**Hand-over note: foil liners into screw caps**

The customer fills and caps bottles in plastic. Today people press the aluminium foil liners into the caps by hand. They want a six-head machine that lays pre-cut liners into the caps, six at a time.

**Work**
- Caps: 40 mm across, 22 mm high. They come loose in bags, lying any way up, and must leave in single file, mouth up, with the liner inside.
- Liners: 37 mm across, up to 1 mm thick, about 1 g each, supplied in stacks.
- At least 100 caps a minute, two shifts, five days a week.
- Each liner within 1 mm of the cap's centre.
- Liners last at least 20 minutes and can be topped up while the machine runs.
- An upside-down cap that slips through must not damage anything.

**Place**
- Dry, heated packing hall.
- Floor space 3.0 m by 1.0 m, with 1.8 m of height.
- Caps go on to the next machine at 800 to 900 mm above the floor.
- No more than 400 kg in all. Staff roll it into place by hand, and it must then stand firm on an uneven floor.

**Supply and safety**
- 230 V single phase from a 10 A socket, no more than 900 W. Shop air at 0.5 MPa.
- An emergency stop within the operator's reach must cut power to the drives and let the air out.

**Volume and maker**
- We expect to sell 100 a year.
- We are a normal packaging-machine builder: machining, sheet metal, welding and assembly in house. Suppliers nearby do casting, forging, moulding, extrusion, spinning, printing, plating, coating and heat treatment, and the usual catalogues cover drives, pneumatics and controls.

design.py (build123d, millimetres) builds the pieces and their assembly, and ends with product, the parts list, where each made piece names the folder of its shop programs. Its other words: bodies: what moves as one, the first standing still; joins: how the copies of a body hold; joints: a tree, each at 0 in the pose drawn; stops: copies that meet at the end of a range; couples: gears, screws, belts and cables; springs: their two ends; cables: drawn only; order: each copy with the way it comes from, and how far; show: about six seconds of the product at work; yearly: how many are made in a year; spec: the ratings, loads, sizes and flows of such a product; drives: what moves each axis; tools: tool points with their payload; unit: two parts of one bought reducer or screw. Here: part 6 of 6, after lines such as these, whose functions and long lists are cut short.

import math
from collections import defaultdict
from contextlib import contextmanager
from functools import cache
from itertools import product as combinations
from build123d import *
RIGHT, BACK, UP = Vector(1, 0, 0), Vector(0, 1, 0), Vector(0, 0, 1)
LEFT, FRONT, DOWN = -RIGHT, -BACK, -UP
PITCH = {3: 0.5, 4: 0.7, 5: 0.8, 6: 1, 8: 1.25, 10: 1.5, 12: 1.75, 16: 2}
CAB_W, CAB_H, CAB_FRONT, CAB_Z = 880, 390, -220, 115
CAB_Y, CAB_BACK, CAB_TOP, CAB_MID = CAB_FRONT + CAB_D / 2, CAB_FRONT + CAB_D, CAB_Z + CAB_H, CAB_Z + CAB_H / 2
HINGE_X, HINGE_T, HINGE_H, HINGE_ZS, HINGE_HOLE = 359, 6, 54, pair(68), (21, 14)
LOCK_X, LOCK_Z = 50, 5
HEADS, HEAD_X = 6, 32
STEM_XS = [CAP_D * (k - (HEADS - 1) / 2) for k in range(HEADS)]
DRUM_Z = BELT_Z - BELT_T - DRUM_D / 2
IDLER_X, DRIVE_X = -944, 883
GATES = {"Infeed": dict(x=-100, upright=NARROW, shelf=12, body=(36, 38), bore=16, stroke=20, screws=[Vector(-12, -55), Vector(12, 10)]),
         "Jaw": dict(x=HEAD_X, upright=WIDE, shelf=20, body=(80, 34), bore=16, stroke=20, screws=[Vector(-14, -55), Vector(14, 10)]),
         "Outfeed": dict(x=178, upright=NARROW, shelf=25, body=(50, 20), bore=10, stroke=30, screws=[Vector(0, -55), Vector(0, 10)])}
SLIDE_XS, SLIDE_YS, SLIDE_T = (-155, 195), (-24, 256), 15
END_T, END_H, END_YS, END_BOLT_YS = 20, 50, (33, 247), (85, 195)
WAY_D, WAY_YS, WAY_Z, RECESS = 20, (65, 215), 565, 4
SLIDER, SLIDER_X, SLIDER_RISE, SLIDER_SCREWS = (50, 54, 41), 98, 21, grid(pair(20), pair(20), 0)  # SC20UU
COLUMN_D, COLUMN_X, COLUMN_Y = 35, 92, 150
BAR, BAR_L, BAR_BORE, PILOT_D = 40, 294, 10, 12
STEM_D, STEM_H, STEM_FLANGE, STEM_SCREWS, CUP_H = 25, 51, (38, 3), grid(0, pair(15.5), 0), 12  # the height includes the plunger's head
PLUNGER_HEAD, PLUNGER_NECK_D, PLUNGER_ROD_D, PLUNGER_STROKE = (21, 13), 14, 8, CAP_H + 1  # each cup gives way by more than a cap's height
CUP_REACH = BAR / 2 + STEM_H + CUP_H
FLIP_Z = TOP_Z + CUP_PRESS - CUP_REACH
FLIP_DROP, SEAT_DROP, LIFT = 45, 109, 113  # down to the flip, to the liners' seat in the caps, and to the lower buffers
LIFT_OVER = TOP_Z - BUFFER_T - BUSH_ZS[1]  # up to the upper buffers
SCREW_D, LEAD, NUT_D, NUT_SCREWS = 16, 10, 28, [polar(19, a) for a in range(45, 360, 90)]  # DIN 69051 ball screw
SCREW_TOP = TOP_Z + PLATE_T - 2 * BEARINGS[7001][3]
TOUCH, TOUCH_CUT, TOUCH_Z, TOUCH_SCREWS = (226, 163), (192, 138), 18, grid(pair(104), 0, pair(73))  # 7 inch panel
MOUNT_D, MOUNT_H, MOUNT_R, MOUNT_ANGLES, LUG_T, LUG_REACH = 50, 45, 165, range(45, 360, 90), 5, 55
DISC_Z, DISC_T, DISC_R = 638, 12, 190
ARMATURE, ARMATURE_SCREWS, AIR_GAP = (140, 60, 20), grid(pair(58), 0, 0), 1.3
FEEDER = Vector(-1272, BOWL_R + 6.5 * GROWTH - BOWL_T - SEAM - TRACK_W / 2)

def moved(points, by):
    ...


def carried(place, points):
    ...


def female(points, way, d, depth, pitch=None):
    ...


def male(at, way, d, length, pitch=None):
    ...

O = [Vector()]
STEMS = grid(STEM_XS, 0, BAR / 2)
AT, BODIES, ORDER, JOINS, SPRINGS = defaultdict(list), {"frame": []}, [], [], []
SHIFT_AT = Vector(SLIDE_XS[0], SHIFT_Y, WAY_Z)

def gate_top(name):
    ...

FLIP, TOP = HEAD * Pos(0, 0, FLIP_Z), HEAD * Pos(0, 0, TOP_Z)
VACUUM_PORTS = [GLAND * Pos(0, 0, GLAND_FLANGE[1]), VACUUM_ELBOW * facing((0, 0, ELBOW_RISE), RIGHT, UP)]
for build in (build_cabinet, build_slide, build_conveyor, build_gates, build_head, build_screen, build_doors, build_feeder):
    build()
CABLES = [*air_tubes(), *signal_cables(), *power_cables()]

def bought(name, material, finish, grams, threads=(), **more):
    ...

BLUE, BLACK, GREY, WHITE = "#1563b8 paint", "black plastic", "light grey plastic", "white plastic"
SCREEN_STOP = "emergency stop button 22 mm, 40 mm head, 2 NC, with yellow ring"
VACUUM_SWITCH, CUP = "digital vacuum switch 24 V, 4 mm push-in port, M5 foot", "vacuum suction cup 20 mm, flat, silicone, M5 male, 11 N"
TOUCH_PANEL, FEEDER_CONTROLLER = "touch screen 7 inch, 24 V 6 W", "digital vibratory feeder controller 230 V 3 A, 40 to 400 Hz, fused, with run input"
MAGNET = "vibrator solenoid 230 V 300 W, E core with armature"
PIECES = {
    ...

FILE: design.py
    "Vacuum display": bought(VACUUM_SWITCH, "acrylic", BLACK, 1),
    "Cup fitting": bought(CUP, "brass", "nickel", 2.2, male((0, 0, 0), DOWN, 5, 4.5)),
    "Cup": bought(CUP, "silicone", "white rubber", 0.9, flexible=True),
    "Touch panel": bought(TOUCH_PANEL, "abs", "#5c5c64 plastic", 650, female(TOUCH_SCREWS, BACK, 4, 6)),
    "Touch glass": bought(TOUCH_PANEL, "glass", "#77777e plastic", 40),
    "Start button": bought("push button 22 mm, green, 24 V, 1 NO", "nylon", "#1f9a48 plastic", 30, male((0, 0, 0), DOWN, 22, 14, 1.5)),
    "Halt button": bought("push button 22 mm, red, 24 V, 1 NC and 1 NO", "nylon", "#d05058 plastic", 30, male((0, 0, 0), DOWN, 22, 14, 1.5)),
    "Screen stop": bought(SCREEN_STOP, "nylon", "#b81830 plastic", 45, male((0, 0, 0), DOWN, 22, 14, 1.5)),
    "Screen stop ring": bought(SCREEN_STOP, "nylon", "#f0c020 plastic", 1),
    "Signal lamp": bought("three-colour signal lamp 50 with folding foot, 24 V 3 W", "polycarbonate", WHITE, 220, male((0, 0, 0), DOWN, 22, 12, 1.5)),
    "Controller case": bought(FEEDER_CONTROLLER, "aluminium", "black paint", 520),
    "Controller face": bought(FEEDER_CONTROLLER, "abs", GREY, 80),
    "Controller display": bought(FEEDER_CONTROLLER, "acrylic", "#300c0c plastic", 1),
    "Rubber mount": bought("rubber buffer mount 50 x 45 M10, stud and tapped hole", "rubber", "black rubber", 190, male((0, 0, MOUNT_H), UP, 10, 20) + female(O, DOWN, 10, 12)),
    "Magnet core": bought(MAGNET, "steel", "grey steel", 4100),
    "Magnet winding": bought(MAGNET, "copper", BLACK, 1100),
    "Armature": bought(MAGNET, "steel", "grey steel", 1290, female(moved(ARMATURE_SCREWS, UP * ARMATURE[2]), UP, 8, ARMATURE[2])),
}


def joint(name, kind, on, moves, at, axis, span=None, **more):
    return {"name": name, "type": kind, "on": on, "moves": moves, "at": list(Vector(at)), "axis": list(Vector(axis)), **({"range": span} if span else {}), **more}


SHIFT = (SLIDE_XS[0] + END_T - (HEAD_X - SLIDER_X - SLIDER[0] / 2), SLIDE_XS[1] - END_T - (HEAD_X + SLIDER_X + SLIDER[0] / 2))
GATE_JOINTS = {"Infeed": "infeed gate", "Jaw": "jaw", "Outfeed": "outfeed gate"}
TWIST = 0.2

product = {
    "name": "Six-head aluminium foil liner inserting machine",
    "yearly": 100,
    "pieces": PIECES,
    "bodies": BODIES,
    "joins": JOINS,
    "joints": [
        joint("belt", "hinge", "frame", "drive drum", (DRIVE_X, 0, DRUM_Z), BACK),
        joint("idler", "hinge", "frame", "idler drum", (IDLER_X, 0, DRUM_Z), BACK),
        *[joint(j, "slide", "frame", f"{n.lower()} slide", gate_top(n).position + UP * GATES[n]["body"][1] / 2, BACK, [0, GATES[n]["stroke"]]) for n, j in GATE_JOINTS.items()],
        joint("handwheel", "hinge", "frame", "handwheel", SHIFT_AT, RIGHT, [-s * 360 / PITCH[16] for s in SHIFT[::-1]]),
        joint("head shift", "slide", "frame", "head", (HEAD_X, WAY_YS[0], WAY_Z), RIGHT, list(SHIFT)),
        joint("lift", "slide", "head", "carriage", (HEAD_X, COLUMN_Y, FLIP_Z), UP, [-LIFT, LIFT_OVER]),
        joint("lift screw", "hinge", "head", "lift screw", (HEAD_X, COLUMN_Y, SCREW_TOP), UP),
        joint("flip", "hinge", "carriage", "flip bar", FLIP.position, RIGHT, [0, 180], after={"lift": -FLIP_DROP}),
        *[joint(f"plunger {k + 1}", "slide", "flip bar", f"plunger {k + 1}", FLIP.position + at, DOWN, [0, PLUNGER_STROKE]) for k, at in enumerate(STEMS)],
        joint("bowl", "hinge", "frame", "bowl", FEEDER + UP * DISC_Z, UP, [-TWIST, TWIST], flexes="Leaf spring-1"),  # all six leaves bend, and the bowl rises 0.37 mm as it twists
        joint("lock", "hinge", "right door", "lock", (LOCK_X, CAB_FRONT, CAB_MID + LOCK_Z), BACK, [0, 90]),
        joint("left door", "hinge", "frame", "left door", (-HINGE_X, CAB_FRONT - HINGE_T, CAB_MID), DOWN, [0, 180], after={"lock": 90, "right door": 90}),
        joint("right door", "hinge", "frame", "right door", (HINGE_X, CAB_FRONT - HINGE_T, CAB_MID), UP, [0, 180], after={"lock": 90}),
    ],
    "stops": [
        *[{"joint": j, "at": at, "between": [f"{n} piston-1", f"{n} cylinder-1"]} for n, j in GATE_JOINTS.items() for at in (0, GATES[n]["stroke"])],
        {"joint": "head shift", "at": SHIFT[0], "between": ["Slider-1", "Left slide end-1"]},
        {"joint": "head shift", "at": SHIFT[1], "between": ["Slider-3", "Right slide end-1"]},
        {"joint": "lift", "at": -LIFT, "between": ["Ball bush-1", "Buffer ring-1"]},
        {"joint": "lift", "at": LIFT_OVER, "between": ["Ball bush-1", "Buffer ring-3"]},
        *[{"joint": f"plunger {k}", "at": at, "between": [f"{piece}-{k}", f"Stem-{k}"]} for k in range(1, HEADS + 1) for at, piece in ((0, "Snap ring"), (PLUNGER_STROKE, "Plunger"))],
        *[{"joint": "lock", "at": at, "between": ["Lock handle-1", "Lock body-1"]} for at in (0, 90)],
        {"joint": "left door", "at": 0, "between": ["Left door-1", "Door catch-1"]},
        {"joint": "left door", "at": 180, "between": ["Door leaf-3", "Post leaf-3"]},
        {"joint": "right door", "at": 0, "between": ["Right door-1", "Door catch-2"]},
        {"joint": "right door", "at": 180, "between": ["Door leaf-1", "Post leaf-1"]},
    ],
    "springs": SPRINGS,
    "couples": [
        {"follows": "idler", "drive": "belt", "between": ["Idler drum-1", "Drive drum-1"], "belt": "Belt-1"},
        {"follows": "head shift", "drive": "handwheel", "ratio": -PITCH[16] / 360, "between": ["Shift nut-1", "Shift screw-1"]},
        {"follows": "lift screw", "drive": "lift", "ratio": -360 / LEAD, "between": ["Ball screw-1", "Ball nut-1"], "unit": True},
    ],
    "drives": [  # the air drives work at 0.5 MPa; the bowl's torque is the solenoid's, which resonance multiplies
        {"joint": "belt", "by": ["Gear motor-1", "Gear motor shaft-1"], "rated": 17, "peak": 22, "speed": 162},
        {"joint": "infeed gate", "by": ["Infeed cylinder-1", "Infeed piston-1"], "rated": 75, "peak": 100, "speed": 200},
        {"joint": "jaw", "by": ["Jaw cylinder-1", "Jaw piston-1"], "rated": 75, "peak": 100, "speed": 200},
        {"joint": "outfeed gate", "by": ["Outfeed cylinder-1", "Outfeed piston-1"], "rated": 50, "peak": 78, "speed": 250},
        {"joint": "lift", "by": ["Lift motor-1", "Lift rotor-1"], "rated": 800, "peak": 800, "speed": 250, "brake": True},
        {"joint": "flip", "by": ["Rotary body-1", "Rotary table-1"], "rated": 4.6, "peak": 4.6, "speed": 500},
        {"joint": "bowl", "by": ["Magnet core-1", "Armature-1"], "rated": 25, "peak": 35, "speed": 69},
    ],
    "tools": [{"on": "Plunger-3", "at": [HEAD_X + STEM_XS[2], 0, FLIP_Z + CUP_REACH], "payload_kg": 0.012}],
    "cables": CABLES,
    "order": ORDER,
    "show": [
        {"move": {"outfeed gate": 30, "belt": 120, "bowl": TWIST}, "seconds": 0.8},
        {"move": {"infeed gate": 20, "jaw": 20, "belt": 180, "bowl": -TWIST}, "seconds": 0.4},
        {"move": {"lift": -FLIP_DROP, "belt": 250, "bowl": TWIST}, "seconds": 0.5},
        {"move": {"flip": 180, "belt": 380, "bowl": -TWIST}, "seconds": 0.9},
        {"move": {"lift": -SEAT_DROP, "belt": 470, "bowl": TWIST}, "seconds": 0.6},
        {"move": {"lift": -FLIP_DROP, "belt": 560, "bowl": -TWIST}, "seconds": 0.6},
        {"move": {"flip": 0, "jaw": 0, "outfeed gate": 0, "belt": 690, "bowl": TWIST}, "seconds": 0.9},
        {"move": {"lift": 0, "belt": 760, "bowl": -TWIST}, "seconds": 0.5},
        {"move": {"infeed gate": 0, "belt": 880, "bowl": 0}, "seconds": 0.8},
    ],
    "spec": {"grams": 290000, "volts": 230, "watts": 900,
             "flows": [{"of": "air", "bar": 0.6, "in": [HEAD_X + STEM_XS[2], 0, FLIP_Z + BAR / 2 + STEM_H + 6], "out": list(carried(VACUUM_PORTS[0], [UP * 4])[0]), "bore": 2}]},
}
